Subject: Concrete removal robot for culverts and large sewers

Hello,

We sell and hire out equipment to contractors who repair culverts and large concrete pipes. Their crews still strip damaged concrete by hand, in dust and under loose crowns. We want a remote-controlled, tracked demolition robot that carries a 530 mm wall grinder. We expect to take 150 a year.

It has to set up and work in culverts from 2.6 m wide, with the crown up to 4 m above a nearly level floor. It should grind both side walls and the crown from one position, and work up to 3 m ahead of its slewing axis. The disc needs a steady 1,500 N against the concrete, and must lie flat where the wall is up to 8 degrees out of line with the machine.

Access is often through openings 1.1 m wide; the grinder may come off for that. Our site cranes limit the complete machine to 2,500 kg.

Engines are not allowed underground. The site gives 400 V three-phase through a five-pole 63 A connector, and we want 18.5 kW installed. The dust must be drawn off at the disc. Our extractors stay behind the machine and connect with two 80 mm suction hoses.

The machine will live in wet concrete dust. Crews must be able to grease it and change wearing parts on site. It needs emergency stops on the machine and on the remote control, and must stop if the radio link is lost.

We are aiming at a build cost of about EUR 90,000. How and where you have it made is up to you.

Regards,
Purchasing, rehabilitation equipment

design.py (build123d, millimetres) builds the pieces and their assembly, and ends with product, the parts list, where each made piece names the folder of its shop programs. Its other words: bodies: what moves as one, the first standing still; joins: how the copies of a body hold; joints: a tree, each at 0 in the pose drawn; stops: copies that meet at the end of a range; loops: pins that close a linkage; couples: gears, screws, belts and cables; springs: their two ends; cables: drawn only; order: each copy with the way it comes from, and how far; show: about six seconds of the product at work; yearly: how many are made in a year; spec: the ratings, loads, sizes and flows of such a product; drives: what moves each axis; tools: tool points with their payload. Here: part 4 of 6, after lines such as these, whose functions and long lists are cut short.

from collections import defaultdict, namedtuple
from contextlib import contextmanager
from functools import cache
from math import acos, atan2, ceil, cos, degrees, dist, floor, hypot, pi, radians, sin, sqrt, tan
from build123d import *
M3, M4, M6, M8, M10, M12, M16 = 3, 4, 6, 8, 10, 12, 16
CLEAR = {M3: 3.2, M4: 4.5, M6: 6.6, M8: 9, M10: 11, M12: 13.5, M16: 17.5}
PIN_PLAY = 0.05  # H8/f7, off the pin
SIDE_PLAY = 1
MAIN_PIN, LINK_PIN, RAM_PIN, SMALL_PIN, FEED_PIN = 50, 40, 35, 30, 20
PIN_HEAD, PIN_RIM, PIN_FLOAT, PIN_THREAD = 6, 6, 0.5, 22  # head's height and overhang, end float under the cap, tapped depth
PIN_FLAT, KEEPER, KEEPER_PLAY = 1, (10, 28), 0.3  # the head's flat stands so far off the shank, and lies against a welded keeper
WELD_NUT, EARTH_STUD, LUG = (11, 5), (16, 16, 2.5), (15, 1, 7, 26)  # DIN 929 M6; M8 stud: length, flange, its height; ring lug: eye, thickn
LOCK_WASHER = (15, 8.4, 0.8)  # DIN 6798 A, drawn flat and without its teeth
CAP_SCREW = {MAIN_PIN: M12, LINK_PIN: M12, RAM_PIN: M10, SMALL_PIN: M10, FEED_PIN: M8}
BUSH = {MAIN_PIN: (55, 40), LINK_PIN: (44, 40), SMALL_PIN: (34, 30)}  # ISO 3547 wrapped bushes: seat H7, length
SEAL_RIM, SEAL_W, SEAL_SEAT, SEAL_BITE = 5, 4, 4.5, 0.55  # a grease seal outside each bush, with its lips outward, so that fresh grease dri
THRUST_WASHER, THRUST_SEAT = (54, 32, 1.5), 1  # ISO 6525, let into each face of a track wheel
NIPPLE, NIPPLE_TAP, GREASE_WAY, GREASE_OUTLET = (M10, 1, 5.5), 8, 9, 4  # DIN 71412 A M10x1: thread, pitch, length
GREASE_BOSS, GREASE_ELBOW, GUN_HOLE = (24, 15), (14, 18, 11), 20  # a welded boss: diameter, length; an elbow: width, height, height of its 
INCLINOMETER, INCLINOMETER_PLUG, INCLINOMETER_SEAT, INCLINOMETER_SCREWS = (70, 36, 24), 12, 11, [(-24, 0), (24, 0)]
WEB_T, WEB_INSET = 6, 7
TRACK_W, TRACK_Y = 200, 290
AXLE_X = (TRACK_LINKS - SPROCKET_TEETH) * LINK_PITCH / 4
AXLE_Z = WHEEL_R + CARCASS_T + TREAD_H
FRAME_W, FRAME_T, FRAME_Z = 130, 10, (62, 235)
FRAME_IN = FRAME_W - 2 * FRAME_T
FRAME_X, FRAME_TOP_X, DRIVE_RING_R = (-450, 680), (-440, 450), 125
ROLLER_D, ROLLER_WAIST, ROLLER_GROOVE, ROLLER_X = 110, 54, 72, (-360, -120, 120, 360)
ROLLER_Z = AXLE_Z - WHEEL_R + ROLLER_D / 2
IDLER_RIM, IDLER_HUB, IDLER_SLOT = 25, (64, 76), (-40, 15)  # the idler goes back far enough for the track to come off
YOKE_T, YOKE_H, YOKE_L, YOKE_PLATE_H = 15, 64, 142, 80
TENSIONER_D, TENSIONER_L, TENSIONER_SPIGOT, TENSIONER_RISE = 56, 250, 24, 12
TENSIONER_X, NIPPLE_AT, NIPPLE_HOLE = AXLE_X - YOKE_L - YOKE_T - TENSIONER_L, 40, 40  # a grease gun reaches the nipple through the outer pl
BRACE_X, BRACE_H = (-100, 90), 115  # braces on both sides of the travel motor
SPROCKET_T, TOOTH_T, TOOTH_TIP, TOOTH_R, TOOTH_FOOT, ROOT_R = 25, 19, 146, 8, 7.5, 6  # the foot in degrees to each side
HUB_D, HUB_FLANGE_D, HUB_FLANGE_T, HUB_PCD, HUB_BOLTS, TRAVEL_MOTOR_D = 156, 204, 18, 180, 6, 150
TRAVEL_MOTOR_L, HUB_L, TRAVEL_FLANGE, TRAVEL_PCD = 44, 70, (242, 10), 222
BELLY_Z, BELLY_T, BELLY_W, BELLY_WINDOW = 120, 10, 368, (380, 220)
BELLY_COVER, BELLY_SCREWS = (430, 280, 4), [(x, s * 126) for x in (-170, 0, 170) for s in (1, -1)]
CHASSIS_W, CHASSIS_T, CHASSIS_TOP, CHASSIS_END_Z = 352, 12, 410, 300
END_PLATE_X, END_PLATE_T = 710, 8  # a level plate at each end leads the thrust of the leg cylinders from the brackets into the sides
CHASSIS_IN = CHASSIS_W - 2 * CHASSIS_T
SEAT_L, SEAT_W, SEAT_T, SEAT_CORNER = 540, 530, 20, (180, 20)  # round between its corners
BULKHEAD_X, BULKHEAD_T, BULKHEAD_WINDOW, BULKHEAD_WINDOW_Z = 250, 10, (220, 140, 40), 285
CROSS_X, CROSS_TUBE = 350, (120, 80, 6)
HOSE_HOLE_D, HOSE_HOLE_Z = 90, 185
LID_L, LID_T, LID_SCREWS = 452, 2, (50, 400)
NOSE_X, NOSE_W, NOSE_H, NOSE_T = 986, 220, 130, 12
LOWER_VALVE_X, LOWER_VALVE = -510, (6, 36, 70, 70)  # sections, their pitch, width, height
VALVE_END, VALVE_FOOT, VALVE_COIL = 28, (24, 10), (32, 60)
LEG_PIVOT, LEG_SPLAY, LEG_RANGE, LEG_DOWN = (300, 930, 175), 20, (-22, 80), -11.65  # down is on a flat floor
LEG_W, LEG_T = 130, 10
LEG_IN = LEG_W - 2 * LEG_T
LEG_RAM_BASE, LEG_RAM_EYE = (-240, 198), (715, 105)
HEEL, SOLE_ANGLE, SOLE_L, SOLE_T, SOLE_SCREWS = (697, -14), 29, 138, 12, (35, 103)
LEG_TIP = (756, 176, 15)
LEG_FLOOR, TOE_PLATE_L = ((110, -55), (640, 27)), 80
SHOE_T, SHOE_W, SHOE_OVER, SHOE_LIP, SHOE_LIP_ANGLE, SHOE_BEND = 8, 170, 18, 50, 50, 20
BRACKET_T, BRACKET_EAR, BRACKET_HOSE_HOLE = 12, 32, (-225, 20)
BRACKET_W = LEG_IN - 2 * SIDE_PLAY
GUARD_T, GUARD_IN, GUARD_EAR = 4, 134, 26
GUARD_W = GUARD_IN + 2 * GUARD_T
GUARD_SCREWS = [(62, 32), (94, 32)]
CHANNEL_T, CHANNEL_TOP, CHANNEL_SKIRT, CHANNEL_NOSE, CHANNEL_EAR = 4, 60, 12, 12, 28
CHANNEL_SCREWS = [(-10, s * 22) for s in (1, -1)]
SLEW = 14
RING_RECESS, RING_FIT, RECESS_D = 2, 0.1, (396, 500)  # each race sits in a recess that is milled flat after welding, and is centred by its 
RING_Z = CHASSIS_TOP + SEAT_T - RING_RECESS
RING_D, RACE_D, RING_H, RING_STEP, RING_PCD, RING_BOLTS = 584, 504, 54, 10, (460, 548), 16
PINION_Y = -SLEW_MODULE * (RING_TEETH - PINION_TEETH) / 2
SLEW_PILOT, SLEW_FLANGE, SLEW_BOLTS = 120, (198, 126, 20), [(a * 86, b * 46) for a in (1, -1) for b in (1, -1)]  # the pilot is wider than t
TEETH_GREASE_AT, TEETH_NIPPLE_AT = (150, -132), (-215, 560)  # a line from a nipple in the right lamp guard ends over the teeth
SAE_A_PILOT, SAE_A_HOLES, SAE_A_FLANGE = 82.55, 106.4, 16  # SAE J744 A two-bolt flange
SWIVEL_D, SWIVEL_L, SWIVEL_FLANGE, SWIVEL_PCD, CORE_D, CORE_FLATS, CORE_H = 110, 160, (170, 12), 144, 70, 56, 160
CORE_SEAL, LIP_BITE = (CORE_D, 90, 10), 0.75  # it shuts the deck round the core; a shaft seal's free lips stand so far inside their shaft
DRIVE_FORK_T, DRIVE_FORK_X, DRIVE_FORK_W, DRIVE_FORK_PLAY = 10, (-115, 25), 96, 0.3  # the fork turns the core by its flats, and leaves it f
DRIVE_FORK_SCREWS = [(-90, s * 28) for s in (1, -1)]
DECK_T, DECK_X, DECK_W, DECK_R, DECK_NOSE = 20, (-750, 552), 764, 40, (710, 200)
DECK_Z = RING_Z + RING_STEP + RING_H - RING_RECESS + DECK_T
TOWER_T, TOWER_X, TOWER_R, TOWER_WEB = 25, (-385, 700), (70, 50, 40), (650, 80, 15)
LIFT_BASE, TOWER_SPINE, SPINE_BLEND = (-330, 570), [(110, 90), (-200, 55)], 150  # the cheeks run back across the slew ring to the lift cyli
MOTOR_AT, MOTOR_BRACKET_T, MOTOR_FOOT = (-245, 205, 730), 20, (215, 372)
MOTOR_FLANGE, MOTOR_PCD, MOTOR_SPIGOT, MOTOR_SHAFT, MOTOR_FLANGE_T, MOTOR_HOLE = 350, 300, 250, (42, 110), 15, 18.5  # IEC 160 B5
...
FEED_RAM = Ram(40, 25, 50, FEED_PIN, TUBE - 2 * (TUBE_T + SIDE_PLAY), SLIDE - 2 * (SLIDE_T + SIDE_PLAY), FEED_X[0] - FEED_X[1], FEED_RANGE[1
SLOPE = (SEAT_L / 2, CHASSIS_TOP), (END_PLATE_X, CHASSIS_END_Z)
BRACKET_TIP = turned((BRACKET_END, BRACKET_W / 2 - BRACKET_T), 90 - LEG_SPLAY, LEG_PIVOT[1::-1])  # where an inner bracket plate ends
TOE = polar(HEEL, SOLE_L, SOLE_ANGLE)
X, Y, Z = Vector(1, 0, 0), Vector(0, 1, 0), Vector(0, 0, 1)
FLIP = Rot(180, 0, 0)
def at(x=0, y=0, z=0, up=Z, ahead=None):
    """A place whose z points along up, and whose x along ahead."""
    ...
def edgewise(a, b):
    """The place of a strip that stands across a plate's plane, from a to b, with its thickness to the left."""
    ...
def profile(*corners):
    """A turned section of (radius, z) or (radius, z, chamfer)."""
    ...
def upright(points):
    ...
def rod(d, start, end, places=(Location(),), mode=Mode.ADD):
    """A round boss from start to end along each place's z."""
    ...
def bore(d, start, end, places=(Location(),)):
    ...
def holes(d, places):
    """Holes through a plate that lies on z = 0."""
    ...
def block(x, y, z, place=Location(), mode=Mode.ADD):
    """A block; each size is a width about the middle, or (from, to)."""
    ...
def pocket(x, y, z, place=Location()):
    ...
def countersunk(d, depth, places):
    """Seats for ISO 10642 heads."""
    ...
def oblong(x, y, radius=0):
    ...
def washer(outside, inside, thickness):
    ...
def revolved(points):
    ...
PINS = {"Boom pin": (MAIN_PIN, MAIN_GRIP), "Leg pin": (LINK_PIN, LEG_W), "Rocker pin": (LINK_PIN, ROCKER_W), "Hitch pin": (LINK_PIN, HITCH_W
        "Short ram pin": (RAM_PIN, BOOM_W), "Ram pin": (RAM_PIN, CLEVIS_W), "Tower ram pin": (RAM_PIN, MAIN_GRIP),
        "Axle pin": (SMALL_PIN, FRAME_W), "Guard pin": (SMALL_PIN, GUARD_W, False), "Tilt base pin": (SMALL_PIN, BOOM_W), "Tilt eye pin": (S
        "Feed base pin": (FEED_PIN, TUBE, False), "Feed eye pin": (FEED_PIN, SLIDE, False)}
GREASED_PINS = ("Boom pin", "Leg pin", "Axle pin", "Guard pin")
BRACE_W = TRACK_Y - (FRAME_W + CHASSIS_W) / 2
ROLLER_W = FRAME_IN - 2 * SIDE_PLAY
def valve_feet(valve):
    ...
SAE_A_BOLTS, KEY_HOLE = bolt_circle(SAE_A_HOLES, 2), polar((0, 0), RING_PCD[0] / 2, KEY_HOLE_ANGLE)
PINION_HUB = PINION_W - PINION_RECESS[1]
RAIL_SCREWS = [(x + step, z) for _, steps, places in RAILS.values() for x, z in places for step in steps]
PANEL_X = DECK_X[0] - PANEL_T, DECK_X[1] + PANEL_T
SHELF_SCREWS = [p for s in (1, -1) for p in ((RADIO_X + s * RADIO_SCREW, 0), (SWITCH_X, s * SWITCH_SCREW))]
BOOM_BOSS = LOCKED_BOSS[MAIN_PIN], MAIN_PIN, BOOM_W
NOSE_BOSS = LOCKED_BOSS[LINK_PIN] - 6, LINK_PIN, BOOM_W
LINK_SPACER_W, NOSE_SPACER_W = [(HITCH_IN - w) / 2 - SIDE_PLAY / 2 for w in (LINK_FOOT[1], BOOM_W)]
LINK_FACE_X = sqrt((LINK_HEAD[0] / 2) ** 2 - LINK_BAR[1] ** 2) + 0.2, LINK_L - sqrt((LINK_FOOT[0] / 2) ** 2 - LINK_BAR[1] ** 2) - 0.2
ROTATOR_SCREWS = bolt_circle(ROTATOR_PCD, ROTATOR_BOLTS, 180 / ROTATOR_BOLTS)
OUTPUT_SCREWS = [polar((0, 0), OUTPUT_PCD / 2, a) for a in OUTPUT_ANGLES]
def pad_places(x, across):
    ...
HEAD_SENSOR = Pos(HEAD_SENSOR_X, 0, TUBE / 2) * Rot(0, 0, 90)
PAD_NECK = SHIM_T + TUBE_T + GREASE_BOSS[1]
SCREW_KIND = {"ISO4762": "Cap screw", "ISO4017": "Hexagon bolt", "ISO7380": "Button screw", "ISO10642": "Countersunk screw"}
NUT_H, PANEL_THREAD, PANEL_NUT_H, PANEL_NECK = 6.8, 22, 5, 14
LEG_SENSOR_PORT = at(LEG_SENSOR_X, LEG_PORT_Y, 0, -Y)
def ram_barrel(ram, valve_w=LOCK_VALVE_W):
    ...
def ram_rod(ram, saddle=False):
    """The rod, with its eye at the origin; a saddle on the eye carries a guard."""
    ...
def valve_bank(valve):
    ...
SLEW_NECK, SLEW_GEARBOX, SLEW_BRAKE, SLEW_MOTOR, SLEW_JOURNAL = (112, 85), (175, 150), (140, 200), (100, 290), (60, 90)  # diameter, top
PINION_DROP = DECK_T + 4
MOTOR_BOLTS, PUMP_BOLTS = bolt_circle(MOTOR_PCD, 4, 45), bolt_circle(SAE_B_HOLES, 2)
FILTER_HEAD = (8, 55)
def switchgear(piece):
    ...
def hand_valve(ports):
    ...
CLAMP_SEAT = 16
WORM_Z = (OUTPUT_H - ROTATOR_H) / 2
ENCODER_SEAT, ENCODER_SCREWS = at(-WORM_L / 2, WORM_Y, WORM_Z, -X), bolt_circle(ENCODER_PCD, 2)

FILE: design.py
def make_rotator_housing():
    with BuildPart() as housing:
        rod(ROTATOR_D, OUTPUT_H - ROTATOR_H, 0)
        chamfer(housing.edges().filter_by(GeomType.CIRCLE), 6)
        rod(WORM_END, -WORM_L / 2, WORM_L / 2, [at(0, WORM_Y, WORM_Z, X)])
        rod(WORM_D, WORM_L / 2, WORM_L, [at(0, WORM_Y, WORM_Z, X)])  # orbital motor
        revolve(upright(profile((0, 0), (UNION_STEM[0] / 2, 0), (UNION_STEM[0] / 2, UNION_STEM[1], 3), (0, UNION_STEM[1]))), Axis.Z)
        bore(OUTPUT_PCD - 30, -ROTATOR_H, -25)
        bore(M12, -22, 0, ROTATOR_SCREWS)
        bore(M4, -10, 0, [ENCODER_SEAT * Pos(*p) for p in ENCODER_SCREWS])
    return housing.part


def make_roll_encoder():
    d, length, flange = ROLL_ENCODER  # it reads a magnet in the worm's end
    with BuildPart() as encoder:
        revolve(upright(profile((0, 0), (WORM_END / 2, 0), (WORM_END / 2, flange, 0.5), (d / 2, flange), (d / 2, length - 10, 2), (M12 / 2, length - 10), (M12 / 2, length), (0, length))), Axis.Z)
        holes(CLEAR[M4], ENCODER_SCREWS)
    return encoder.part


def make_rotator_output():
    with BuildPart() as ring:
        rod(OUTPUT_D, -ROTATOR_H, OUTPUT_H - ROTATOR_H - 0.2)
        rod(OUTPUT_PCD - 30.1, -ROTATOR_H, -25.2)
        rod(ROTATOR_PCD, -ROTATOR_H - 5, -ROTATOR_H)
        rod(UNION_BODY[0], -ROTATOR_H - UNION_BODY[1], -ROTATOR_H)
        bore(M12, -ROTATOR_H, OUTPUT_H - ROTATOR_H, OUTPUT_SCREWS)
    return ring.part


BRANCH = Pos(BRANCH_X, 0, 0) * Rot(0, -BRANCH_ANGLE, 0)


def make_y_pipe():
    with BuildPart() as pipe:
        rod(PIPE_D, *PIPE_X, [at(up=X)])
        rod(PIPE_D - 0.4, -BRANCH_L, -12, [BRANCH * at(up=X)])
        bore(PIPE_D - 2 * PIPE_T, *PIPE_X, [at(up=X)])
        bore(PIPE_D - 0.4 - 2 * PIPE_T, -BRANCH_L, -11, [BRANCH * at(up=X)])
    return pipe.part


def make_pipe_clamp():
    with BuildPart() as clamp:
        rod(PIPE_D + 8, -16, 16, [at(up=X)])
        rod(30, 0, PIPE_Y - STRAP_Y)
        block(24, (-CLIP_SCREW - 10, 0), 2 * CLIP_EAR[1])
        rod(12, -12, 12, [at(y=PIPE_D / 2 + 7, up=X)])  # hinge
        bore(PIPE_D, -20, 20, [at(up=X)])
        pocket(40, (-PIPE_D, 0), 2 * CLIP_EAR[0])
        bore(CLEAR[M6], -CLIP_EAR[1], 0, [(0, -CLIP_SCREW)])
        bore(M6, 0, CLIP_EAR[1], [(0, -CLIP_SCREW)])
        bore(M10, PIPE_D / 2 + 4, PIPE_Y)
    return clamp.part


def make_band_clamp():
    with BuildPart() as clamp:
        rod(CUFF_D + 2 * HOSE_BAND[1], 0, HOSE_BAND[0])
        block((0, CUFF_D / 2 + 10), 22, (0, HOSE_BAND[0]))  # worm housing
        bore(CUFF_D - 2 * HOSE_BAND[2], 0, HOSE_BAND[0])
    return clamp.part


HEAD_ON_CARRIER = Pos(GIMBAL_X, 0, 0) * Rot(0, 90, 0)
PIPES = [Pos(PIPE_CLAMP_X, s * PIPE_Y, z) * Rot(0, tilt, 0) for s, z, tilt in zip((-1, 1), PIPE_Z, PIPE_TILT)]


def stub_place(angle):
    return Rot(0, 0, angle) * Pos(STUB_R, 0, DRUM_Z[1]) * Rot(0, STUB_ANGLE, 0)


def hose_ends(name):
    """A suction hose's two mouths on the carrier, with z into the hose."""
    angle, pipe, branch, _ = HOSE_RUNS[name]
    inlet = BRANCH * Pos(-BRANCH_L, 0, 0) if branch else Pos(PIPE_X[0], 0, 0)
    return HEAD_ON_CARRIER * stub_place(angle) * Pos(0, 0, STUB_OUT - HOSE_LAP), PIPES[pipe] * inlet * at(HOSE_LAP, up=-X, ahead=Y * (2 * pipe - 1))


def make_hose_cuff():
    with BuildPart() as cuff:
        rod(CUFF_D, 0, CUFF_L)
        bore(CUFF_BORE, 0, CUFF_L)
    return cuff.part


def make_bearing_cup():
    outside, _, _, width = BEARING
    return revolved(profile((32.4, 0), (outside / 2, 0, 1), (outside / 2, width), (36.3, width)))


def make_bearing_cone():
    _, whole, width, cup = BEARING
    return revolved(profile((SPINDLE_D / 2, whole - width), (32.78, whole - width), (36.25, cup), (28, cup + 1), (28, whole), (SPINDLE_D / 2, whole, 1)))


def lip_seal(shaft, seat, width):
    """DIN 3760 AS: a sprung lip, and a dust lip at its closed face."""
    lip, rim = shaft / 2 - LIP_BITE, seat / 2 + 0.1
    return revolved([(lip, 0), (rim, 0), (rim, width), (rim - 2, width), (rim - 2, 2), (lip + 3, 2), (lip + 3, width - 1), (lip, width - 2), (lip, width - 3), (lip + 1, 2.5), (lip, 1)])


def make_shaft_seal():
    return lip_seal(*SEAL)


def make_core_seal():
    return lip_seal(*CORE_SEAL)


def make_lock_nut():
    with BuildPart() as nut:
        add(washer(LOCK_NUT[0], SPINDLE_D, LOCK_NUT[1]))
        for k in range(4):
            pocket((LOCK_NUT[0] / 2 - 2.5, LOCK_NUT[0]), 6, (0, LOCK_NUT[1]), Rot(0, 0, 90 * k))
    return nut.part


SEGMENT_BASE = 7


def make_diamond_segment():
    length, width, height = SEGMENT
    with BuildPart() as segment:
        extrude(oblong(length, width, 5), SEGMENT_BASE)
        for s in (1, -1):
            block(length - 14, (s * (width / 2 - 10), s * width / 2), (0, height))
        countersunk(M8, SEGMENT_BASE, [Pos(s * SEGMENT_SCREW, 0, SEGMENT_BASE) for s in (1, -1)])
    return segment.part


def make_chassis_valve_bank():
    return valve_bank(LOWER_VALVE)


def make_main_valve_bank():
    return valve_bank(MAIN_VALVE)


def make_head_valve_bank():
    return valve_bank(HEAD_VALVE)


def make_slew_motor():
    (neck, shoulder), (gearbox, lid), (brake, seat), (body, top) = [(d / 2, z) for d, z in (SLEW_NECK, SLEW_GEARBOX, SLEW_BRAKE, SLEW_MOTOR)]
    pilot = (SLEW_PILOT - PIN_PLAY) / 2
    with BuildPart() as motor:
        revolve(upright(profile((0, -DECK_T), (pilot, -DECK_T, 1), (pilot, 0), (neck, 0), (neck, shoulder, 10), (gearbox, shoulder, 12), (gearbox, lid, 5), (brake, lid), (brake, seat, 5),
                                (body, seat), (body, top, 6), (0, top))), Axis.Z)
        extrude(oblong(*SLEW_FLANGE[:2], 13), SLEW_FLANGE[2])
        block((0, body + 8), 50, (seat + 10, top - 10))  # ports and cross-port relief
        bore(CLEAR[M12], 0, SLEW_FLANGE[2], SLEW_BOLTS)
        bore(SLEW_JOURNAL[0] + 0.1, -DECK_T, SLEW_JOURNAL[1] + 0.1)
    return motor.part


def make_flow_valve():
    return hand_valve(2)


def make_pressure_valve():
    return hand_valve(3)


def make_contactor():
    return switchgear("Contactor")


def make_soft_starter():
    return switchgear("Soft starter")


def make_power_supply():
    return switchgear("Power supply")


def make_motor_breaker():
    return switchgear("Motor breaker")


def make_safety_relay():
    return switchgear("Safety relay")


def make_earth_terminal():
    return switchgear("Earth terminal")


def make_end_clamp():
    return switchgear("End clamp")


def make_leg_cylinder_barrel():
    return ram_barrel(LEG_RAM, GUARD_IN)


def make_leg_cylinder_rod():
    return ram_rod(LEG_RAM, saddle=True)


def make_lift_cylinder_barrel():
    return ram_barrel(LIFT_RAM)


def make_lift_cylinder_rod():
    return ram_rod(LIFT_RAM)


def make_reach_cylinder_barrel():
    return ram_barrel(REACH_RAM)


def make_reach_cylinder_rod():
    return ram_rod(REACH_RAM)


def make_dipper_cylinder_barrel():
    return ram_barrel(DIPPER_RAM)


def make_dipper_cylinder_rod():
    return ram_rod(DIPPER_RAM)


def make_tilt_cylinder_barrel():
    return ram_barrel(TILT_RAM)


def make_tilt_cylinder_rod():
    return ram_rod(TILT_RAM, saddle=True)


def make_feed_cylinder_barrel():
    return ram_barrel(FEED_RAM)


def make_feed_cylinder_rod():
    return ram_rod(FEED_RAM)


# ======== Where the links stand
ELBOW = polar(SHOULDER, BOOM_1, BOOM_ANGLE[0])
KNEE = polar(ELBOW, BOOM_2, BOOM_ANGLE[1])
WRIST = polar(KNEE, BOOM_3, BOOM_ANGLE[2])
UPRIGHT = Rot(90, 0, 0)
BASE, TURRET = Rot(0, 0, -90), Rot(0, 0, SLEW - 90)
SIDE, ARM = BASE * UPRIGHT, TURRET * UPRIGHT
FIRST, SECOND, THIRD, HITCH = [ARM * Pos(*p) * Rot(0, 0, a) for p, a in zip((SHOULDER, ELBOW, KNEE, WRIST), (*BOOM_ANGLE, HITCH_ANGLE))]
ROCKER = THIRD * Pos(*ROCKER_PIVOT) * Rot(0, 0, rocker_angle(0))
ROTATOR = HITCH * at(HITCH_PINS / 2, -HITCH_DROP - HITCH_PLATE[2], 0, Y, -Z)
CARRIER = HITCH * at(HITCH_PINS / 2, -CARRIER_DROP, 0, Y, -Z) * Rot(0, 0, ROLL)
HEAD = CARRIER * HEAD_ON_CARRIER
DECK = TURRET * Pos(0, 0, DECK_Z)
POWER = TURRET * at(*MOTOR_AT, X)
SLEW_DRIVE = DECK * Pos(0, PINION_Y)
TANK_BASE = DECK * Pos(*TANK_AT, TANK_FOOT[1])
TANK_TOP = TANK_BASE * Pos(0, 0, TANK_PLATE_T + TANK[2] + TANK_RIM[2] + TANK_GASKET[1] + TANK_LID_T)
TANK_PORTS = [TANK_BASE * Rot(0, 0, a) * at(TANK_PORT_AT[0], -TANK[1] / 2, TANK_PLATE_T + TANK_PORT_AT[1], -Y) for a in (0, 180)]
BOX = DECK * Pos(*CABINET_AT)
SHELF = TURRET * Pos(0, 0, PANEL_TOP)
TRACKS = {"left": 1, "right": -1}
LEGS = {name: Rot(0, 0, end) * Pos(s * LEG_PIVOT[0], -LEG_PIVOT[1], LEG_PIVOT[2]) * Rot(0, 0, s * (90 - LEG_SPLAY) - 90) * UPRIGHT
        for name, end, s in (("front left leg", 0, 1), ("front right leg", 0, -1), ("rear right leg", 180, 1), ("rear left leg", 180, -1))}
LEG_HANDS = (1, -1, 1, -1)
SET_UP = dict.fromkeys(LEGS, LEG_DOWN)  # the machine works on its four outriggers
STOWED = {"slew": -SLEW, "first boom": 15}  # and stands on its tracks only with the turret straight and the first boom drawn back
BOOM_SENSOR = FIRST * Pos(*BOOM_SENSOR_AT, -BOOM_W / 2) * FLIP
BOOM_2_SENSOR = SECOND * Pos(*BOOM_2_SENSOR_AT, -CLEVIS_W / 2) * FLIP
BOOM_3_SENSOR = THIRD * Pos(*BOOM_3_SENSOR_AT, -BOOM_W / 2) * FLIP


def spot(frame, *point):
    return [round(v, 3) for v in (frame * Pos(*point) if point else frame).position]


def aim(frame, way=Z):
    return [round(v, 6) for v in ((frame * Pos(way)).position - frame.position).normalized()]


def toward(start, end):
    """start, turned about its z until its x points at end."""
    return start * Rot(0, 0, heading((0, 0), tuple((start.inverse() * end).position)))


def pair(frame, gap, thickness):
    """Two plates with a gap between them, the lower first."""
    return frame * Pos(0, 0, -gap / 2 - thickness), frame * Pos(0, 0, gap / 2)


def faces(frame, width):
    """The two sides of something that wide, each with z outward."""
    return frame * Pos(0, 0, width / 2), frame * FLIP * Pos(0, 0, width / 2)


# ======== The build, step by step: each copy's place, body, joins and way in
PLACES, BODIES, JOINS, JOINTS, LOOPS, RAMS, BARRELS, BENCHES, PUT = defaultdict(list), defaultdict(list), [], [], [], {}, {}, [[]], {}


def new(piece, body, place, **joins):
    PLACES[piece].append(place)
    name = f"{piece}-{len(PLACES[piece])}"
    BODIES[body].append(name)
    JOINS.extend([name, other, how] for how, others in joins.items() for other in ([others] if isinstance(others, str) else others))
    return name


def step(copies, frame=Location(), way=Z, travel=150, **words):
    BENCHES[-1].append({"put": copies, **(words or {"from": aim(frame, way), "travel": travel})})
    PUT.update(dict.fromkeys(copies, (BENCHES[-1], BENCHES[-1][-1])))


def fit(piece, body, place, way=Z, travel=150, **joins):
    name = new(piece, body, place, **joins)
    step([name], place, way, travel)
    return name


def weld_on(piece, body, place, kind, travel=8):
    """A small piece that is welded to the nearest copy of that kind, straight after it."""
    host = f"{kind}-{1 + min(range(len(PLACES[kind])), key=lambda k: (PLACES[kind][k].position - place.position).length)}"
    steps, put = PUT[host]
    steps.insert(steps.index(put) + 1, {"put": [new(piece, body, place, weld=host)], "from": aim(place), "travel": travel})


def earth(kind, place):
    weld_on("Earth stud", "turret", place, kind)
    fit("Ring lug", "turret", place * Pos(0, 0, EARTH_STUD[2]), travel=EARTH_STUD[0])
    fit("Lock washer", "turret", place * Pos(0, 0, EARTH_STUD[2] + LUG[1]), travel=EARTH_STUD[0])
    fit("Nut", "turret", place * Pos(0, 0, EARTH_STUD[2] + LUG[1] + LOCK_WASHER[2]), travel=EARTH_STUD[0])


@contextmanager
def bench(name, frame=Location(), way=Z, travel=400):
    """What is put together aside, and then goes on as one."""
    BENCHES.append([])
    yield
    steps = BENCHES.pop()
    BENCHES[-1].append({"group": name, "steps": steps})
    step([f"@{name}"], frame, way, travel)


def screws(standard, d, length, body, frame, places=((0, 0),), z=0):
    step([new(f"{SCREW_KIND[standard]} M{d}x{length}", body, frame * (p if isinstance(p, Location) else Pos(*p)) * Pos(0, 0, z)) for p in places], frame, Z, length + 5)


def cap(d, body, face, aside=None):
    step([new(f"Pin cap {d}", body, face)], face, travel=12, **({"path": [[12 * v for v in aim(face)], aside]} if aside else {}))
    screws("ISO4017", CAP_SCREW[d], 20 if d < LINK_PIN else 25, body, face, z=PIN_HEAD)


def pin(piece, body, middle, kept_by=None, aside=None):
    d, grip = PINS[piece][:2]
    head, tail = faces(middle, grip)
    if kept_by:
        weld_on("Pin keeper", body, head * Pos(d / 2 + PIN_FLAT + KEEPER_PLAY, 0), kept_by)
    fit(piece, body, head, travel=grip + 3)
    cap(d, body, tail * Pos(0, 0, PIN_FLOAT), aside)
    if piece in GREASED_PINS:
        fit("Grease nipple", body, head * Pos(0, 0, PIN_HEAD), travel=NIPPLE_TAP)


def bushes(d, boss, body, middle, width, thrust=False):
    for face in faces(middle, width - 2 * THRUST_SEAT * thrust):
        fit(f"Bush {d}", body, face * Pos(0, 0, -SEAL_SEAT - BUSH[d][1]), travel=BUSH[d][1] + 8, press=boss)
        fit(f"Pin seal {d}", body, face * Pos(0, 0, -SEAL_SEAT), travel=8, press=boss)
        if thrust:
            fit("Thrust washer", body, face, travel=8, glue=boss)


def nipple(body, middle, boss):
    fit("Grease nipple", body, middle * at(boss[0] / 2, up=X), travel=NIPPLE_TAP)


def grease_point(body, face, host):
    """A nipple in a welded boss, with an elbow behind it for the line that leads on."""
    weld_on("Grease boss", body, face * Pos(0, 0, -GREASE_BOSS[1]), host, GREASE_BOSS[1] + 5)
    fit("Grease nipple", body, face, travel=NIPPLE_TAP)
    fit("Grease elbow", body, face * Pos(0, 0, -GREASE_BOSS[1]) * FLIP, travel=NIPPLE_TAP)


def inclinometer(body, seat):
    fit("Inclinometer", body, seat, travel=40)
    screws("ISO4762", M6, 20, body, seat, INCLINOMETER_SCREWS, INCLINOMETER_SEAT)

def hinge(name, on, frame, span=None, way=Z, **words):
    JOINTS.append({"name": name, "type": "hinge", "on": on, "moves": words.pop("moves", name), "at": spot(frame), "axis": aim(frame, way), **({"range": list(span)} if span else {}), **words})


def cylinder(name, kind, ram, on, base, moves, eye):
    """A cylinder from base, on one body, to eye, on another; gives the places of barrel and rod."""
    barrel, length = toward(base, eye), (eye.position - base.position).length
    tip, out = barrel * Pos(length, 0), length - ram.closed
    RAMS[name] = [new(f"{kind} cylinder barrel", f"{name} barrel", barrel), new(f"{kind} cylinder rod", f"{name} rod", tip)]
    BARRELS[name] = barrel
    hinge(f"{name} barrel", on, base)
    JOINTS.append({"name": f"{name} rod", "type": "slide", "on": f"{name} barrel", "moves": f"{name} rod", "at": spot(tip), "axis": aim(barrel, X), "range": [round(-out, 2), round(ram.stroke - out, 2)]})
    LOOPS.append({"between": [f"{name} rod", moves], "at": spot(eye), "axis": aim(eye)})
    return barrel, tip


def rod_guard(piece, body, tip):
    fit(piece, body, tip, Y)
    screws("ISO7380", M8, 16, body, tip * at(y=CHANNEL_TOP, up=Y), CHANNEL_SCREWS)


def build_chassis():
    body = "chassis"
    belly = fit("Belly plate", body, BASE * Pos(0, 0, BELLY_Z - BELLY_T))
    sides = [fit("Chassis side", body, place, Y, weld=belly) for place in pair(SIDE, CHASSIS_IN, CHASSIS_T)]
    walls = [fit("Chassis bulkhead", body, BASE * Rot(0, 0, end) * at(BULKHEAD_X, up=X), Y, 320, weld=[belly, *sides]) for end in (0, 180)]
    tubes = [fit("Cross member", body, BASE * Pos(s * CROSS_X, 0, AXLE_Z) * Rot(0, 0, 90), X, 450, weld=sides) for s in (1, -1)]
    fit("Ring seat", body, BASE * Pos(0, 0, CHASSIS_TOP), weld=sides + walls)
    bosses = {}
    for name, leg in LEGS.items():
        plates = [fit("Bracket plate", body, place, Y, 300, weld=belly) for place in pair(leg, BRACKET_W - 2 * BRACKET_T, BRACKET_T)]
        bosses[name] = fit("Leg boss", body, leg, weld=plates)
    JOINS.extend([f"Bracket plate-{a}", other, "weld"] for a, other in ((2, "Bracket plate-3"), (6, "Bracket plate-7"), (1, sides[0]), (4, sides[1]), (5, sides[1]), (8, sides[0])))
    for end, inner in ((0, (1, 4)), (180, (5, 8))):
        nose, plates = BASE * Rot(0, 0, end), [f"Bracket plate-{k}" for k in inner]
        tie = fit("Bracket tie", body, nose * at(BRACKET_TIP[0] - BRACKET_T, 0, BELLY_Z, X, Z), X, 300, weld=[belly, *plates])
        fit("Chassis end plate", body, nose * Pos(0, 0, CHASSIS_END_Z - END_PLATE_T), weld=[tie, *plates, *sides])
        fit("Nose plate", body, nose * at(NOSE_X - NOSE_T, up=X), weld=belly)
    for s, side in zip(TRACKS.values(), sides):
        frame, out = SIDE * Pos(0, 0, -s * TRACK_Y), Z * -s
        outer, inner = pair(frame, FRAME_IN, FRAME_T)[::s]
        braces = [fit("Drive brace", body, BASE * at(x - AXLE_X, s * (CHASSIS_W + BRACE_W) / 2, BELLY_Z, X, Z), X, weld=side) for x in BRACE_X]
        wall = fit("Inner track plate", body, inner, out, weld=tubes + braces)
        seat = fit("Tensioner seat", body, BASE * at(TENSIONER_X - YOKE_T, s * TRACK_Y, AXLE_Z + TENSIONER_RISE, X), X * s, weld=wall)
        top = fit("Track frame top", body, BASE * Pos(FRAME_TOP_X[0], s * TRACK_Y, FRAME_Z[1] - WEB_T - 4), Y * s, weld=wall)
        fit("Outer track plate", body, outer, out, weld=[top, seat])
    for (name, leg), hand, inner in zip(LEGS.items(), LEG_HANDS, (1, 4, 5, 8)):
        bushes(LINK_PIN, bosses[name], body, leg, BRACKET_W)
        fit("Hose grommet", body, leg * at(*BRACKET_HOSE_HOLE, hand * (BRACKET_T - BRACKET_W / 2), Z * hand), travel=20, glue=f"Bracket plate-{inner}")
    for s, side, wall in zip((1, -1), sides, walls):
        fit("Hose grommet", body, BASE * at(-AXLE_X, s * CHASSIS_IN / 2, HOSE_HOLE_Z, Y * -s), travel=20, glue=side)
        fit("Bulkhead edging", body, BASE * at(s * (BULKHEAD_X + BULKHEAD_T), 0, BULKHEAD_WINDOW_Z, X * s), travel=20, glue=wall)
    valves = BASE * Pos(LOWER_VALVE_X, 0, BELLY_Z) * Rot(0, 0, 90)
    fit("Chassis valve bank", body, valves, travel=300)
    screws("ISO4762", M10, 20, body, valves, valve_feet(LOWER_VALVE), VALVE_FOOT[1])
    for end in (0, 180):
        lid = BASE * Rot(0, 0, end) * UPRIGHT * edgewise(*SLOPE)
        fit("Chassis lid", body, lid, travel=30)
        screws("ISO7380", M6, 12, body, lid, [(x, s * (CHASSIS_W - CHASSIS_T) / 2) for x in LID_SCREWS for s in (1, -1)], LID_T)


def wheel(piece, body, middle, width, way, rim=None):
    with bench(body, BASE, way, 200):
        hub = fit(piece, body, middle)
        if rim:
            fit(rim, body, middle * Pos(0, 0, -IDLER_RIM / 2), weld=hub)
        bushes(SMALL_PIN, hub, body, middle, width, thrust=True)
    pin("Axle pin", "chassis", middle * Rot(0, 0, 90 * aim(middle, Y)[2]), "Outer track plate")
    hinge(body, "chassis", Pos(middle.position), way=X)


def build_track(side, s):
    axle = lambda x, z=AXLE_Z: BASE * at(x, s * TRACK_Y, z, Y * s)
    line = BASE * at(AXLE_X - YOKE_L - YOKE_T, s * TRACK_Y, AXLE_Z + TENSIONER_RISE, X)
    fit("Track tensioner", "chassis", line * Pos(0, 0, -TENSIONER_L) * Rot(0, 0, 90 - 90 * s), travel=300)
    with bench(f"{side} yoke", BASE, X, 150):
        plate = fit("Yoke plate", "chassis", line)
        for place in pair(SIDE * Pos(AXLE_X, AXLE_Z, -s * TRACK_Y), IDLER_HUB[1] + 2 * SIDE_PLAY, YOKE_T):
            fit("Yoke arm", "chassis", place, X, weld=plate)
    wheel("Idler hub", f"{side} idler", axle(AXLE_X), IDLER_HUB[1], Z + X / 2, "Idler")
    for k, x in enumerate(ROLLER_X):
        wheel("Track roller", f"{side} roller {k + 1}", axle(x, ROLLER_Z), ROLLER_W, -Z)
    drive, body = axle(-AXLE_X), f"{side} track"
    step([new("Travel motor", "chassis", drive), new("Travel hub", body, drive)], drive)
    screws("ISO4762", M10, 20, "chassis", drive, bolt_circle(TRAVEL_PCD, HUB_BOLTS), TRAVEL_FLANGE[1] - FRAME_IN / 2)
    fit("Sprocket", body, drive * Pos(0, 0, -SPROCKET_T / 2))
    screws("ISO4762", M10, 40, body, drive, bolt_circle(HUB_PCD, HUB_BOLTS), SPROCKET_T / 2)
    hinge(body, "chassis", drive, way=Z * s)
    step([new("Rubber track", "chassis", axle(0))], in_place="wound")


def build_leg(name, leg, s):
    sole, face = leg * edgewise(HEEL, TOE), Location() if s < 0 else FLIP
    with bench(name, leg, X, 200):
        low, high = pair(leg, LEG_IN, LEG_T)
        side = fit("Leg side", name, low)
        webs = [fit(piece, name, place, -Y, weld=side) for piece, place in (("Leg floor", leg * edgewise(*LEG_FLOOR)), ("Sole", sole), ("Toe plate", leg * edgewise(TOE, LEG_TIP) * Pos(2 * SOLE_T, 0, WEB_INSET)))]
        fit("Leg side", name, high, weld=webs)
        shoe = fit("Foot pad", name, sole, -Z)
        fit("Foot rubber", name, sole, -Z, glue=shoe)  # cold-vulcanised on
        screws("ISO10642", M8, 20, name, sole * FLIP, [(x, 0) for x in SOLE_SCREWS], SHOE_T)
    pin("Leg pin", name, leg * face * FLIP, "Leg side")
    hinge(name, "chassis", leg, LEG_RANGE, after=STOWED)
    barrel, tip = cylinder(name, "Leg", LEG_RAM, "chassis", leg * Pos(*LEG_RAM_BASE), name, leg * Pos(*LEG_RAM_EYE))
    with bench(f"{name} cylinder", leg, Y, 200):
        step(RAMS[name])
        fit("Pressure sensor", f"{name} barrel", barrel * LEG_SENSOR_PORT, travel=20)
        rod_guard("Rod guard", f"{name} rod", tip)
        with bench(f"{name} guard", barrel, Y, 200):
            roof = fit("Guard roof", f"{name} barrel", barrel)
            for place, way in zip(pair(barrel, GUARD_IN, GUARD_T), (-Z, Z)):
                fit("Guard side", f"{name} barrel", place, way, weld=roof)
        for way in (Z, -Z):
            screws("ISO7380", M8, 16, f"{name} barrel", barrel * at(up=way), [(x, y * way.Z) for x, y in GUARD_SCREWS], GUARD_W / 2)
    pin("Guard pin", f"{name} barrel", barrel * face * FLIP)
    pin("Axle pin", name, leg * Pos(*LEG_RAM_EYE) * face, "Leg side")


def build_slew():
    seat, turning = BASE * Pos(0, 0, RING_Z), TURRET * Pos(0, 0, RING_Z)
    top = Pos(0, 0, RING_RECESS)
    step([new("Manifold body", "chassis", seat * top), new("Manifold core", "turret", turning * top)], way=-Z, travel=500)  # through the belly, so that it is changed with the turret on
    screws("ISO4762", M10, 25, "chassis", seat * top * FLIP, bolt_circle(SWIVEL_PCD, 4, 45), SEAT_T + SWIVEL_FLANGE[1])
    belly = BASE * Pos(0, 0, BELLY_Z - BELLY_T) * FLIP
    fit("Belly cover", "chassis", belly, travel=30)
    screws("ISO7380", M8, 16, "chassis", belly, BELLY_SCREWS, BELLY_COVER[2])
    step([new("Slew ring inner", "chassis", seat), new("Slew ring outer", "turret", turning)], travel=200)
    screws("ISO4762", M12, 55, "chassis", seat, bolt_circle(RING_PCD[0], RING_BOLTS), RING_H - 13)
    with bench("turret frame"):
        deck = fit("Deck", "turret", DECK * Pos(0, 0, -DECK_T))
        cheeks = [fit("Tower cheek", "turret", place, Y, weld=deck) for place in pair(ARM, CLEVIS_IN, TOWER_T)]
        for face, cheek in zip(faces(ARM * Pos(*SHOULDER), CLEVIS_IN + COLLAR_T), cheeks[::-1]):
            fit("Pin collar", "turret", face, weld=cheek)
        fit("Tower web", "turret", ARM * edgewise((TOWER_WEB[0], DECK_Z), (TOWER_WEB[0], SHOULDER[1])), X, 260, weld=[deck, *cheeks])
        fit("Motor bracket", "turret", POWER * Pos(0, 0, MOTOR_FLANGE_T), Y, weld=deck)
        fit("Counterweight", "turret", DECK * Pos(0, 0, -DECK_T - WEIGHT_T), -Z)
        screws("ISO4017", M16, 120, "turret", DECK * FLIP, WEIGHT_SCREWS, DECK_T + WEIGHT_T)
        screws("ISO4017", M16, 20, "turret", DECK, [KEY_HOLE])
        shaft = SLEW_DRIVE * Rot(0, 0, -90)
        step([new("Slew motor", "turret", SLEW_DRIVE), new("Slew motor shaft", "slew pinion", shaft)])
        screws("ISO4762", M12, 40, "turret", SLEW_DRIVE, SLEW_BOLTS, SLEW_FLANGE[2])
        fit("Slew pinion", "slew pinion", shaft * Pos(0, 0, -PINION_DROP), -Z)
        cap(LINK_PIN, "slew pinion", shaft * Pos(0, 0, -PINION_DROP - PINION_HUB) * FLIP)
    screws("ISO4762", M12, 40, "turret", DECK, bolt_circle(RING_PCD[1], RING_BOLTS))
    fit("Core seal", "turret", DECK * Pos(0, 0, -SIDE_PLAY) * FLIP, -Z, press=deck)
    fit("Grease elbow", "turret", DECK * Pos(*TEETH_GREASE_AT), travel=NIPPLE_TAP)
    fit("Drive fork", "turret", DECK)
    screws("ISO4762", M10, 25, "turret", DECK, DRIVE_FORK_SCREWS, DRIVE_FORK_T)
    hinge("slew", "chassis", turning, moves="turret", after=SET_UP)
    hinge("slew pinion", "turret", SLEW_DRIVE)


def box_boom(body, frame, side, gap, webs, bosses):
    """Welds a boom: one side, bosses and webs, the other side."""
    low, high = pair(frame, gap, BOOM_T)
    first = fit(side, body, low)
    hubs = [fit(piece, body, frame * place, weld=first) for piece, _, place in bosses]
    plates = [new(piece, body, frame * place, weld=first) for piece, place in webs]
    for plate in plates:
        step([plate], frame)
    return [first, fit(side, body, high, weld=hubs + plates)], hubs


def line_boom(body, frame, number, width, bosses=(), hubs=()):
    for (piece, d, place), hub in zip(bosses, hubs):
        bushes(d, hub, body, frame * place, BOOM_W)
        if piece == "Nose boss":
            nipple(body, frame * place, NOSE_BOSS)
    for clamp, face in list(zip(("Hose clamp", "Tool hose clamp"), faces(frame, width)))[number == 3:]:
        step([new(clamp, body, face * Pos(x, 0)) for x in CLAMP_X[number]], face)
        screws("ISO4762", M8, 25, body, face, [(x, 0) for x in CLAMP_X[number]], CLAMP_SEAT)


def build_first_boom():
    body, crown = "first boom", BOOM_BOSS[0] / 2
    bosses = [("Boom boss", MAIN_PIN, Pos(x, 0)) for x in (0, BOOM_1)]
    base, eye = ARM * Pos(*LIFT_BASE), FIRST * Pos(*LIFT_EYE)
    cylinder("lift", "Lift", LIFT_RAM, "turret", base, body, eye)
    step(RAMS["lift"], path=[spot(ARM, 140, 25), spot(ARM, 25, 25), spot(ARM, 0, 400)])
    pin("Tower ram pin", "turret", base, "Tower cheek", spot(ARM, -550, 0))
    with bench(body):
        sides, hubs = box_boom(body, FIRST, "First boom side", BOOM_IN, [], bosses)
        for half in faces(FIRST, 0):  # the webs go in once the bosses are welded all round
            fit("First boom web", body, half * edgewise((0, crown), (BOOM_1, crown)), weld=sides + hubs)
        line_boom(body, FIRST, 1, BOOM_W, bosses, hubs)
        inclinometer(body, BOOM_SENSOR)
    pin("Boom pin", "turret", ARM * Pos(*SHOULDER), "Pin collar")
    hinge(body, "turret", FIRST, BOOM_1_RANGE, after={**SET_UP, "second boom": BOOM_2_LIFTED})
    pin("Short ram pin", body, eye, "First boom side")


def build_power_unit():
    body = "turret"
    with bench("motor", POWER, Y / 5 - Z, 200):
        step([new("Pump motor", body, POWER), new("Pump motor rotor", "pump drive", POWER)])
        fit("Jaw coupling", "pump drive", POWER, press="Pump motor rotor-1")
        fit("Bell housing", body, POWER)
    screws("ISO4762", M16, 70, body, POWER, MOTOR_BOLTS, MOTOR_BRACKET_T + MOTOR_FLANGE_T)
    for p in MOTOR_BOLTS:
        step([new("Motor nut", body, POWER * Pos(*p, -MOTOR_FLANGE_T) * FLIP)], path=[[21 * v for v in aim(POWER, -Z)], [80 * v for v in aim(POWER, X * p[0])]])
    pump = POWER * Pos(0, 0, BELL_L)
    step([new("Piston pump", body, pump), new("Pump shaft", "pump drive", pump, press="Jaw coupling-1")], pump, travel=60)
    screws("ISO4762", M12, 35, body, pump, PUMP_BOLTS, SAE_A_FLANGE)
    hinge("pump drive", body, POWER)


def build_tank_side():
    body = "turret"
    with bench("tank"):
        bottom = fit("Tank bottom", body, TANK_BASE)
        step([new("Tank foot", body, TANK_BASE * Pos(x, y, -TANK_FOOT[1] / 2), weld=bottom) for x, y in TANK_SCREWS], way=-Z)
        wall = fit("Tank wall", body, TANK_BASE * Pos(0, 0, TANK_PLATE_T), weld=bottom)
        other = fit("Tank wall", body, TANK_BASE * Pos(0, 0, TANK_PLATE_T) * Rot(0, 0, 180), travel=450, weld=[bottom, wall])
        rim = TANK_BASE * Pos(0, 0, TANK_PLATE_T + TANK[2])
        fit("Tank rim", body, rim, weld=[wall, other])
        for port, sheet in zip(TANK_PORTS, (wall, other)):
            fit("Tank port", body, port, weld=sheet)
        fit("Tank gasket", body, rim * Pos(0, 0, TANK_RIM[2]))
        with bench("tank lid", travel=450):
            lid, mouth = fit("Tank lid", body, TANK_TOP * Pos(0, 0, -TANK_LID_T)), TANK_TOP * Pos(SUCTION_X, 0, PIPE_STAND - SUCTION_L)
            fit("Suction pipe", body, mouth, travel=SUCTION_L, weld=lid)
            fit("Drain pipe", body, TANK_TOP * Pos(*CASE_DRAIN_AT, PIPE_STAND - DRAIN_PIPE[2]), travel=DRAIN_PIPE[2], weld=lid)
            fit("Suction strainer", body, mouth, -Z)
        screws("ISO7380", M6, 20, body, TANK_TOP, TANK_LID_SCREWS)
        fit("Drain plug", body, TANK_PORTS[0] * Pos(0, 0, TANK_PORT[1]))
        fit("Return filter", body, TANK_TOP * Pos(FILTER_X, 0), travel=220)
        screws("ISO7380", M8, 20, body, TANK_TOP * Pos(FILTER_X, 0), bolt_circle(FILTER_HOLES, 2), FILTER_HEAD[0])
        fit("Tank breather", body, TANK_TOP * Pos(BREATHER_X, 0))
        fit("Oil sensor", body, TANK_TOP * Pos(SENSOR_X, 0), travel=200)
    screws("ISO4762", M10, 40, body, TANK_BASE, TANK_SCREWS, TANK_PLATE_T)
    fit("Main valve bank", body, DECK * Pos(*MAIN_VALVE_AT))
    screws("ISO4762", M10, 25, body, DECK * Pos(*MAIN_VALVE_AT), valve_feet(MAIN_VALVE), VALVE_FOOT[1])


def build_cabinet():
    body, inside, behind = "turret", BOX * at(0, CABINET_T, 0, Y, -X), BOX * at(up=-Y)
    with bench("cabinet", TURRET, Y + Z / 5, 300):
        shell = fit("Cabinet shell", body, BOX * Pos(0, 0, CABINET_T))
        bottom = fit("Cabinet floor", body, BOX, -Z, weld=shell)
        roof = BOX * Pos(0, 0, CABINET_T + CABINET[2])
        with bench("roof", travel=150):
            top = fit("Cabinet roof", body, roof, weld=shell)
            for s in (1, -1):
                weld_on("Weld nut", body, roof * at(s * ENTRY_SCREW_X, ENTRY_Y, 0, -Z), "Cabinet roof")
        for z, plate in ((0, bottom), (CABINET[2] - SILL_H, top)):
            fit("Cabinet sill", body, BOX * at(0, CABINET[1] - SILL_T, CABINET_T + z, Y, Z), weld=[shell, plate])
        board = inside * Pos(0, BOARD_Z + CABINET_T, STANDOFF_L - CABINET_T)
        step([new("Standoff", body, board * Pos(x, y, -STANDOFF_L), press=shell) for x, y in BOARD_HOLES], behind, travel=20)
        fit("Controller board", body, board)
        screws("ISO7380", M3, 6, body, board, BOARD_HOLES, BOARD[2])
        rails = {}
        for piece, (_, steps, places) in RAILS.items():
            for x, z in places:
                seat = inside * Pos(-x, CABINET_T + z)
                for along in steps:
                    weld_on("Weld nut", body, behind * Pos(x + along, CABINET_T + z), "Cabinet shell")
                rails[z] = fit(piece, body, seat)
                screws("ISO7380", M6, 12, body, seat, [(along, 0) for along in steps], RAIL[3])
        for piece, (_, places) in SWITCHGEAR.items():
            for x, z in places:
                fit(piece, body, inside * Pos(-x, CABINET_T + z, RAIL[2] - RAIL_FOOT), snap=rails[z])
        fit("Cable entry plate", body, roof * Pos(0, ENTRY_Y, CABINET_T))
        screws("ISO7380", M6, 20, body, roof, [(s * ENTRY_SCREW_X, ENTRY_Y) for s in (1, -1)], CABINET_T + ENTRY_T)
        for x, y, z, way in CABINET_STUDS:
            earth("Cabinet shell", BOX * at(x, y, z, X * way, -Y))
        flange = inside * Pos(0, CABINET_T, CABINET[1] - CABINET_T)
        door = flange * Pos(0, 0, WELD_NUT[1])
        for p in DOOR_SCREWS:
            weld_on("Weld nut", body, flange * Pos(*p), "Cabinet shell")
        with bench("door", door):
            leaf = fit("Cabinet door", body, door)
            earth("Cabinet door", door * at(*DOOR_STUD, 0, -Z, -X))
            fit("Door gasket", body, door * Pos(0, 0, -GASKET_T), -Z, glue=leaf)
            for piece, (_, place) in AIR_UNITS.items():
                fit(piece, body, door * Pos(*place, CABINET_T), travel=80, snap=leaf)
        screws("ISO7380", M6, 12, body, door, DOOR_SCREWS, CABINET_T)
    screws("ISO7380", M8, 16, body, BOX, CABINET_SCREWS, CABINET_T)
    for x, y, angle in DECK_STUDS:
        earth("Deck", DECK * Pos(x, y) * Rot(0, 0, angle))


def build_hoods():
    body, rear, front = "turret", TURRET * at(DECK_X[0], up=X), TURRET * at(DECK_X[1], up=X)
    with bench("hood frame", travel=1100):
        frame = fit("Hood frame", body, SHELF)
        for piece in ("Rear panel", "Left lamp guard", "Right lamp guard"):
            fit(piece, body, TURRET, -Z, weld=frame)
        earth("Rear panel", rear * Pos(*PANEL_STUD) * Rot(0, 0, -90))
        grease_point(body, front * Pos(*TEETH_NIPPLE_AT, 2 * PANEL_T), "Right lamp guard")
        fit("Oil cooler", body, rear * Pos(*COOLER_AT))
        screws("ISO7380", M6, 12, body, rear * Pos(*COOLER_AT) * FLIP, COOLER_SCREWS, PANEL_T)
        for s in (1, -1):
            lamp = front * Pos(s * LAMP_AT[0], LAMP_AT[1])
            step([new("Work lamp", body, lamp), new("Lamp lens", body, lamp)], lamp, -Z)
            screws("ISO7380", M6, 12, body, lamp, bolt_circle(2 * LAMP_SCREW, 2), PANEL_T)
        inlet = TURRET * at(PANEL_X[0], *INLET_AT, -X, -Y)
        for p in shifted(INLET_SCREWS, INLET_AT):
            weld_on("Weld nut", body, rear * Pos(*p), "Rear panel")
        fit("Power inlet", body, inlet)
        screws("ISO7380", M6, 20, body, inlet, INLET_SCREWS, INLET_FLANGE[2])
        switch = fit("Main switch", body, SHELF * Pos(SWITCH_X, 0), -Z)
        fit("Radio receiver", body, SHELF * Pos(RADIO_X, 0), -Z, 220)
        screws("ISO7380", M6, 12, body, SHELF, SHELF_SCREWS, SHELF_T)
        fit("Switch handle", body, SHELF * Pos(SWITCH_X, 0, SHELF_T + 1), press=switch)
        for s in (1, -1):
            button = TURRET * at(BUTTON_AT[0], s * PANEL_Y, BUTTON_AT[1], Y * s)
            fit("Stop button", body, button)
            step([new("Panel nut", body, button * Pos(0, 0, -PANEL_T - PANEL_NUT_H))], path=[[42 * v for v in aim(button, -Z)], spot(TURRET, 60, 0)])
    screws("ISO7380", M8, 16, body, rear * Pos(0, DECK_Z - DECK_T / 2) * FLIP, [(y, 0) for y in REAR_SCREW_Y], PANEL_T)
    screws("ISO7380", M8, 16, body, front, [(s * y, DECK_Z - DECK_T / 2) for y in FRONT_SCREW_Y for s in (1, -1)], PANEL_T)
    for s, panel, guard in zip((1, -1), pair(ARM, 2 * PANEL_Y, SIDE_T), ("Left lamp guard", "Right lamp guard")):
        for x, z in SIDE_SCREWS:
            weld_on("Weld nut", body, TURRET * at(x, s * DECK_W / 2, z, Y * -s), guard if x > 0 else "Rear panel")
        for x, y in HOOD_SCREWS:
            weld_on("Weld nut", body, SHELF * at(x, s * HOOD_Y + y, 0, -Z), "Hood frame")
        fit("Side panel", body, panel, Z * -s)
        screws("ISO7380", M6, 16, body, ARM * at(up=Z * -s), [(x, -s * z) for x, z in SIDE_SCREWS], PANEL_Y + SIDE_T)
        hood = SHELF * Pos(0, s * HOOD_Y, SHELF_T)
        fit("Hood", body, hood, Z + Y * s / 10, 250)
        step([new("Washer", body, hood * Pos(*p, HOOD_T)) for p in HOOD_SCREWS], travel=20)
        screws("ISO7380", M6, 16, body, hood, HOOD_SCREWS, HOOD_T + WASHER[2])

def build_second_boom():
    body = "second boom"
    with bench(body):
        sides, _ = box_boom(body, SECOND, "Second boom side", CLEVIS_IN, [("Second boom top", edgewise(*BOOM_2_TOP)), ("Second boom bottom", Location())], [])
        JOINS.append(["Second boom bottom-1", "Second boom top-1", "weld"])
        for face, side in zip(faces(SECOND, CLEVIS_IN + COLLAR_T), sides[::-1]):
            step([new("Pin collar", body, face * Pos(x, 0), weld=side) for x in (0, BOOM_2)], face)
        bracket = fit("Coupling bracket", body, COUPLINGS, X, weld=sides[1])
        step([new("Coupling stub", body, COUPLINGS * Pos(COUPLING_OUT, y, (COUPLING_T - COUPLING_L) / 2), weld=bracket) for y in COUPLING_Y], COUPLINGS)
        line_boom(body, SECOND, 2, CLEVIS_W)
        inclinometer(body, BOOM_2_SENSOR)
    pin("Boom pin", body, SECOND, "Pin collar")
    hinge(body, "first boom", SECOND, BOOM_2_RANGE, after=SET_UP)
    base, eye = ARM * Pos(*REACH_BASE), SECOND * Pos(*REACH_EYE)
    cylinder("reach", "Reach", REACH_RAM, "turret", base * FLIP, body, eye)
    step(RAMS["reach"], ARM, X, 300)
    pin("Tower ram pin", "turret", base, "Tower cheek")
    pin("Ram pin", body, eye, "Second boom side")


COUPLINGS = SECOND * at(COUPLING_X, 0, CLEVIS_W / 2, X, Z)


def build_third_boom():
    body = "third boom"
    bosses = [("Boom boss", MAIN_PIN, Location()), *[("Nose boss", LINK_PIN, Pos(*p) * Rot(0, 0, 90)) for p in (ROCKER_PIVOT, (BOOM_3, 0))]]
    with bench(body, THIRD, X):
        _, hubs = box_boom(body, THIRD, "Third boom side", BOOM_IN, [("Third boom top", edgewise(*BOOM_3_TOP)), ("Third boom bottom", edgewise(*BOOM_3_BOTTOM))], bosses)
        line_boom(body, THIRD, 3, BOOM_W, bosses, hubs)
        inclinometer(body, BOOM_3_SENSOR)
    pin("Boom pin", "second boom", SECOND * Pos(BOOM_2, 0), "Pin collar")
    hinge(body, "second boom", THIRD, BOOM_3_RANGE, after={**SET_UP, "second boom": BOOM_2_LIFTED})
    base, eye = SECOND * Pos(*DIPPER_BASE), THIRD * Pos(*DIPPER_EYE)
    cylinder("dipper", "Dipper", DIPPER_RAM, "second boom", base * FLIP, body, eye)
    step(RAMS["dipper"], SECOND, -Y)
    pin("Ram pin", "second boom", base, "Second boom side")
    pin("Short ram pin", body, eye, "Third boom side")


def build_hitch():
    with bench("rocker", ROCKER, X, 150):
        tie = fit("Rocker tie", "rocker", ROCKER * Pos(*TIE_AT))
        for place, way in zip(pair(ROCKER, ROCKER_IN, ROCKER_T), (-Z, Z)):
            fit("Rocker", "rocker", place, way, weld=tie)
    pin("Rocker pin", "rocker", ROCKER * FLIP, "Rocker")
    hinge("rocker", "third boom", ROCKER)
    base, eye = THIRD * Pos(*TILT_BASE), ROCKER * Pos(*ROCKER_EYE)
    _, tip = cylinder("tilt", "Tilt", TILT_RAM, "third boom", base, "rocker", eye)
    with bench("tilt cylinder", THIRD, Y):
        step(RAMS["tilt"])
        rod_guard("Tilt guard", "tilt rod", tip)
    pin("Tilt base pin", "third boom", base, "Third boom side")
    pin("Tilt eye pin", "rocker", eye * FLIP, "Rocker")
    foot = HITCH * Pos(HITCH_PINS, 0)
    link = toward(ROCKER * Pos(ROCKER_L, 0), foot)
    with bench("tool link", ROCKER, X):
        ends = fit("Link head", "tool link", link * Rot(0, 0, 180)), None
        cheeks = [fit("Link cheek", "tool link", place, X, weld=ends[0]) for place in pair(link, LINK_BAR[0] - 2 * BOOM_T - 10, BOOM_T)]
        ends = ends[0], fit("Link foot", "tool link", link * Pos(LINK_L, 0) * Rot(0, 0, 90), -Y, weld=cheeks)
        for s in (1, -1):
            fit("Link face", "tool link", link * edgewise(*[(x, s * LINK_BAR[1]) for x in LINK_FACE_X[::s]]), weld=[*ends, *cheeks])
        bushes(LINK_PIN, ends[0], "tool link", link, LINK_HEAD[1])
        bushes(LINK_PIN, ends[1], "tool link", foot, LINK_FOOT[1])
        nipple("tool link", PLACES["Link head"][0], LINK_HEAD)
        nipple("tool link", PLACES["Link foot"][0], LINK_FOOT)
    pin("Rocker pin", "rocker", link * FLIP, "Rocker")
    hinge("tool link", "rocker", link)
    with bench("hitch", HITCH, -Y):
        plate = fit("Hitch plate", "hitch", ROTATOR)
        for place, s in zip(pair(HITCH, HITCH_IN, HITCH_T), (-1, 1)):
            cheek = fit("Hitch cheek", "hitch", place, Y, weld=plate)
            for piece, x, width in (("Nose spacer", 0, NOSE_SPACER_W), ("Link spacer", HITCH_PINS, LINK_SPACER_W)):
                fit(piece, "hitch", HITCH * Pos(x, 0, s * (HITCH_IN - width) / 2), Y, weld=cheek)
        step([new("Rotator housing", "hitch", ROTATOR), new("Rotator output", "carrier", ROTATOR * Rot(0, 0, ROLL))], ROTATOR, -Z)
        screws("ISO4762", M12, 35, "hitch", ROTATOR, ROTATOR_SCREWS, HITCH_PLATE[2])
        fit("Roll encoder", "hitch", ROTATOR * ENCODER_SEAT, travel=40)
        screws("ISO7380", M4, 12, "hitch", ROTATOR * ENCODER_SEAT, ENCODER_SCREWS, ROLL_ENCODER[2])
    for place in (HITCH, foot):
        pin("Hitch pin", "hitch", place * FLIP, "Hitch cheek")
    hinge("tool tilt", "third boom", HITCH, TILT_RANGE, moves="hitch", after=SET_UP)
    LOOPS.append({"between": ["tool link", "hitch"], "at": spot(foot), "axis": aim(foot)})


def build_carrier():
    body, across = "carrier", lambda x: CARRIER * at(x, up=X)
    with bench(body, CARRIER, -Z):
        tube = fit("Carrier tube", body, CARRIER)
        saddles = [fit("Saddle", body, across(x), travel=TUBE_X[1] - x + 10, weld=tube) for x in SADDLE_X]
        for place in pad_places(TAIL_NIPPLE_X, TUBE):
            fit("Grease boss", body, CARRIER * place, travel=20, weld=tube)
        fit("Tail frame", body, across(TUBE_X[1] - 1.5 * SADDLE_T), weld=tube)
        ribs = [fit("Mount rib", body, place, Y, weld=[tube, saddles[1]]) for place in pair(CARRIER * UPRIGHT, TUBE, MOUNT_RIB_T)]
        fit("Mount plate", body, CARRIER * Pos(0, 0, MOUNT_Z), weld=saddles[1:] + ribs)
        step([new("Bank pad", body, CARRIER * Pos(HEAD_VALVE_X + x, y, TUBE / 2), weld=tube) for x, y in valve_feet(HEAD_VALVE)], CARRIER)
        fit("Hose hanger", body, CARRIER * Pos(HANGER_X, 0), -Z, weld=tube)
        for x, saddle in zip(SADDLE_X[1:], saddles[1:]):
            fit("Saddle edging", body, CARRIER * at(x, 0, SADDLE_WINDOW_Z, -X), travel=20, glue=saddle)
        for place in pad_places(MOUTH_PAD_X, TUBE - 2 * TUBE_T):
            seat = CARRIER * place * FLIP
            for copy in (new("Pad shim", body, seat), new("Mouth pad", body, seat * Pos(0, 0, SHIM_T), press=tube)):
                step([copy], path=[[(PAD_NECK + 5) * v for v in aim(seat)], [-150 * v for v in aim(CARRIER, X)]])
        for x, turn in ((MOUTH_PAD_X, 180), (TAIL_NIPPLE_X, 0)):
            for piece, place in zip(2 * ("Grease nipple", "Angled nipple"), pad_places(x, NIPPLE_SPAN)):
                fit(piece, body, CARRIER * place * Rot(0, 0, turn), travel=NIPPLE_TAP)
        inclinometer(body, CARRIER * HEAD_SENSOR)
        feed = CARRIER * Rot(0, 0, 180)
        with bench("slide", CARRIER, X, 1100):
            slide = fit("Slide tube", "slide", CARRIER)
            fit("Slide end", "slide", across(SLIDE_X[0] - SLIDE_END_T), -Z, weld=slide)
            for place in pad_places(TAIL_PAD_X, SLIDE):
                fit("Pad shim", "slide", CARRIER * place)
                fit("Slide pad", "slide", CARRIER * place * Pos(0, 0, SHIM_T), press=slide)
        fit("Slide wiper", body, across(TUBE_X[0]), -Z, 80, glue=tube)
        step([new("Feed cylinder barrel", body, feed * Pos(-FEED_X[0], 0)), new("Feed cylinder rod", "slide", feed * Pos(-FEED_X[1], 0))], CARRIER, X, 1000)
        pin("Feed base pin", body, CARRIER * Pos(FEED_X[0], 0))
        pin("Feed eye pin", "slide", CARRIER * Pos(FEED_X[1], 0))
        valves = CARRIER * Pos(HEAD_VALVE_X, 0, TUBE / 2 + BANK_PAD[2])
        fit("Head valve bank", body, valves)
        screws("ISO4762", M10, 20, body, valves, valve_feet(HEAD_VALVE), VALVE_FOOT[1])
        with bench("valve housing", CARRIER, Z, 300):
            housing = fit("Valve housing", body, CARRIER)
            fit("Housing end", body, across(CASE_X[1]), -Z, weld=housing)
            for kind, piece, (x, z) in (("Flow valve", "Valve lever", LEVER_AT), ("Pressure valve", "Valve knob", KNOB_AT)):
                wall = CARRIER * at(x, SHELL_T - SHELL_W / 2, z, -Y)
                valve = fit(kind, body, wall, -Z, 40)
                fit("Panel nut", body, wall * Pos(0, 0, SHELL_T))
                fit(piece, body, wall * Pos(0, 0, PANEL_NECK), press=valve)
    screws("ISO4762", M12, 30, body, CARRIER * Pos(0, 0, MOUNT_Z) * FLIP, OUTPUT_SCREWS)
    hinge("carrier roll", "hitch", ROTATOR, (-180, 180), moves=body, after=SET_UP)
    JOINTS.append({"name": "head feed", "type": "slide", "on": body, "moves": "slide", "at": spot(CARRIER, TUBE_X[0], 0), "axis": aim(CARRIER, -X), "range": list(FEED_RANGE), "after": SET_UP})
    fit("Carrier cover", body, CARRIER, -Z, 300)
    fit("Pipe bracket", body, CARRIER, X)
    for s, pipe, z in zip((-1, 1), PIPES, PIPE_Z):
        wall = CARRIER * at(up=Y * s)
        screws("ISO7380", M6, 12, body, wall, [(x + SADDLE_T / 2, -s * h) for x in SADDLE_X for h in SHELL_SCREW_Z] + [(x + SADDLE_T / 2, -s * CASE_SCREW_Z) for x in SADDLE_X[:2]], SHELL_W / 2)
        screws("ISO7380", M6, 16, body, wall, [(TUBE_X[1] - SADDLE_T, -s * h) for h in STRAP_SCREW_Z], STRAP_Y)
        place = CARRIER * pipe * at(up=Y * -s, ahead=X * s)
        clamp = fit("Pipe clamp", body, place, -Z)
        screws("ISO4017", M10, 20, body, place, z=PIPE_Y - STRAP_Y + STRAP_T)
        fit("Y pipe", body, CARRIER * pipe, -X, 140, clamp=clamp)
        screws("ISO4762", M6, 20, body, place * FLIP, [(0, CLIP_SCREW)], CLIP_EAR[1])


SPRING_SEATS = [(a * SPRING_AT[0], b * SPRING_AT[1]) for a in (1, -1) for b in (1, -1)]
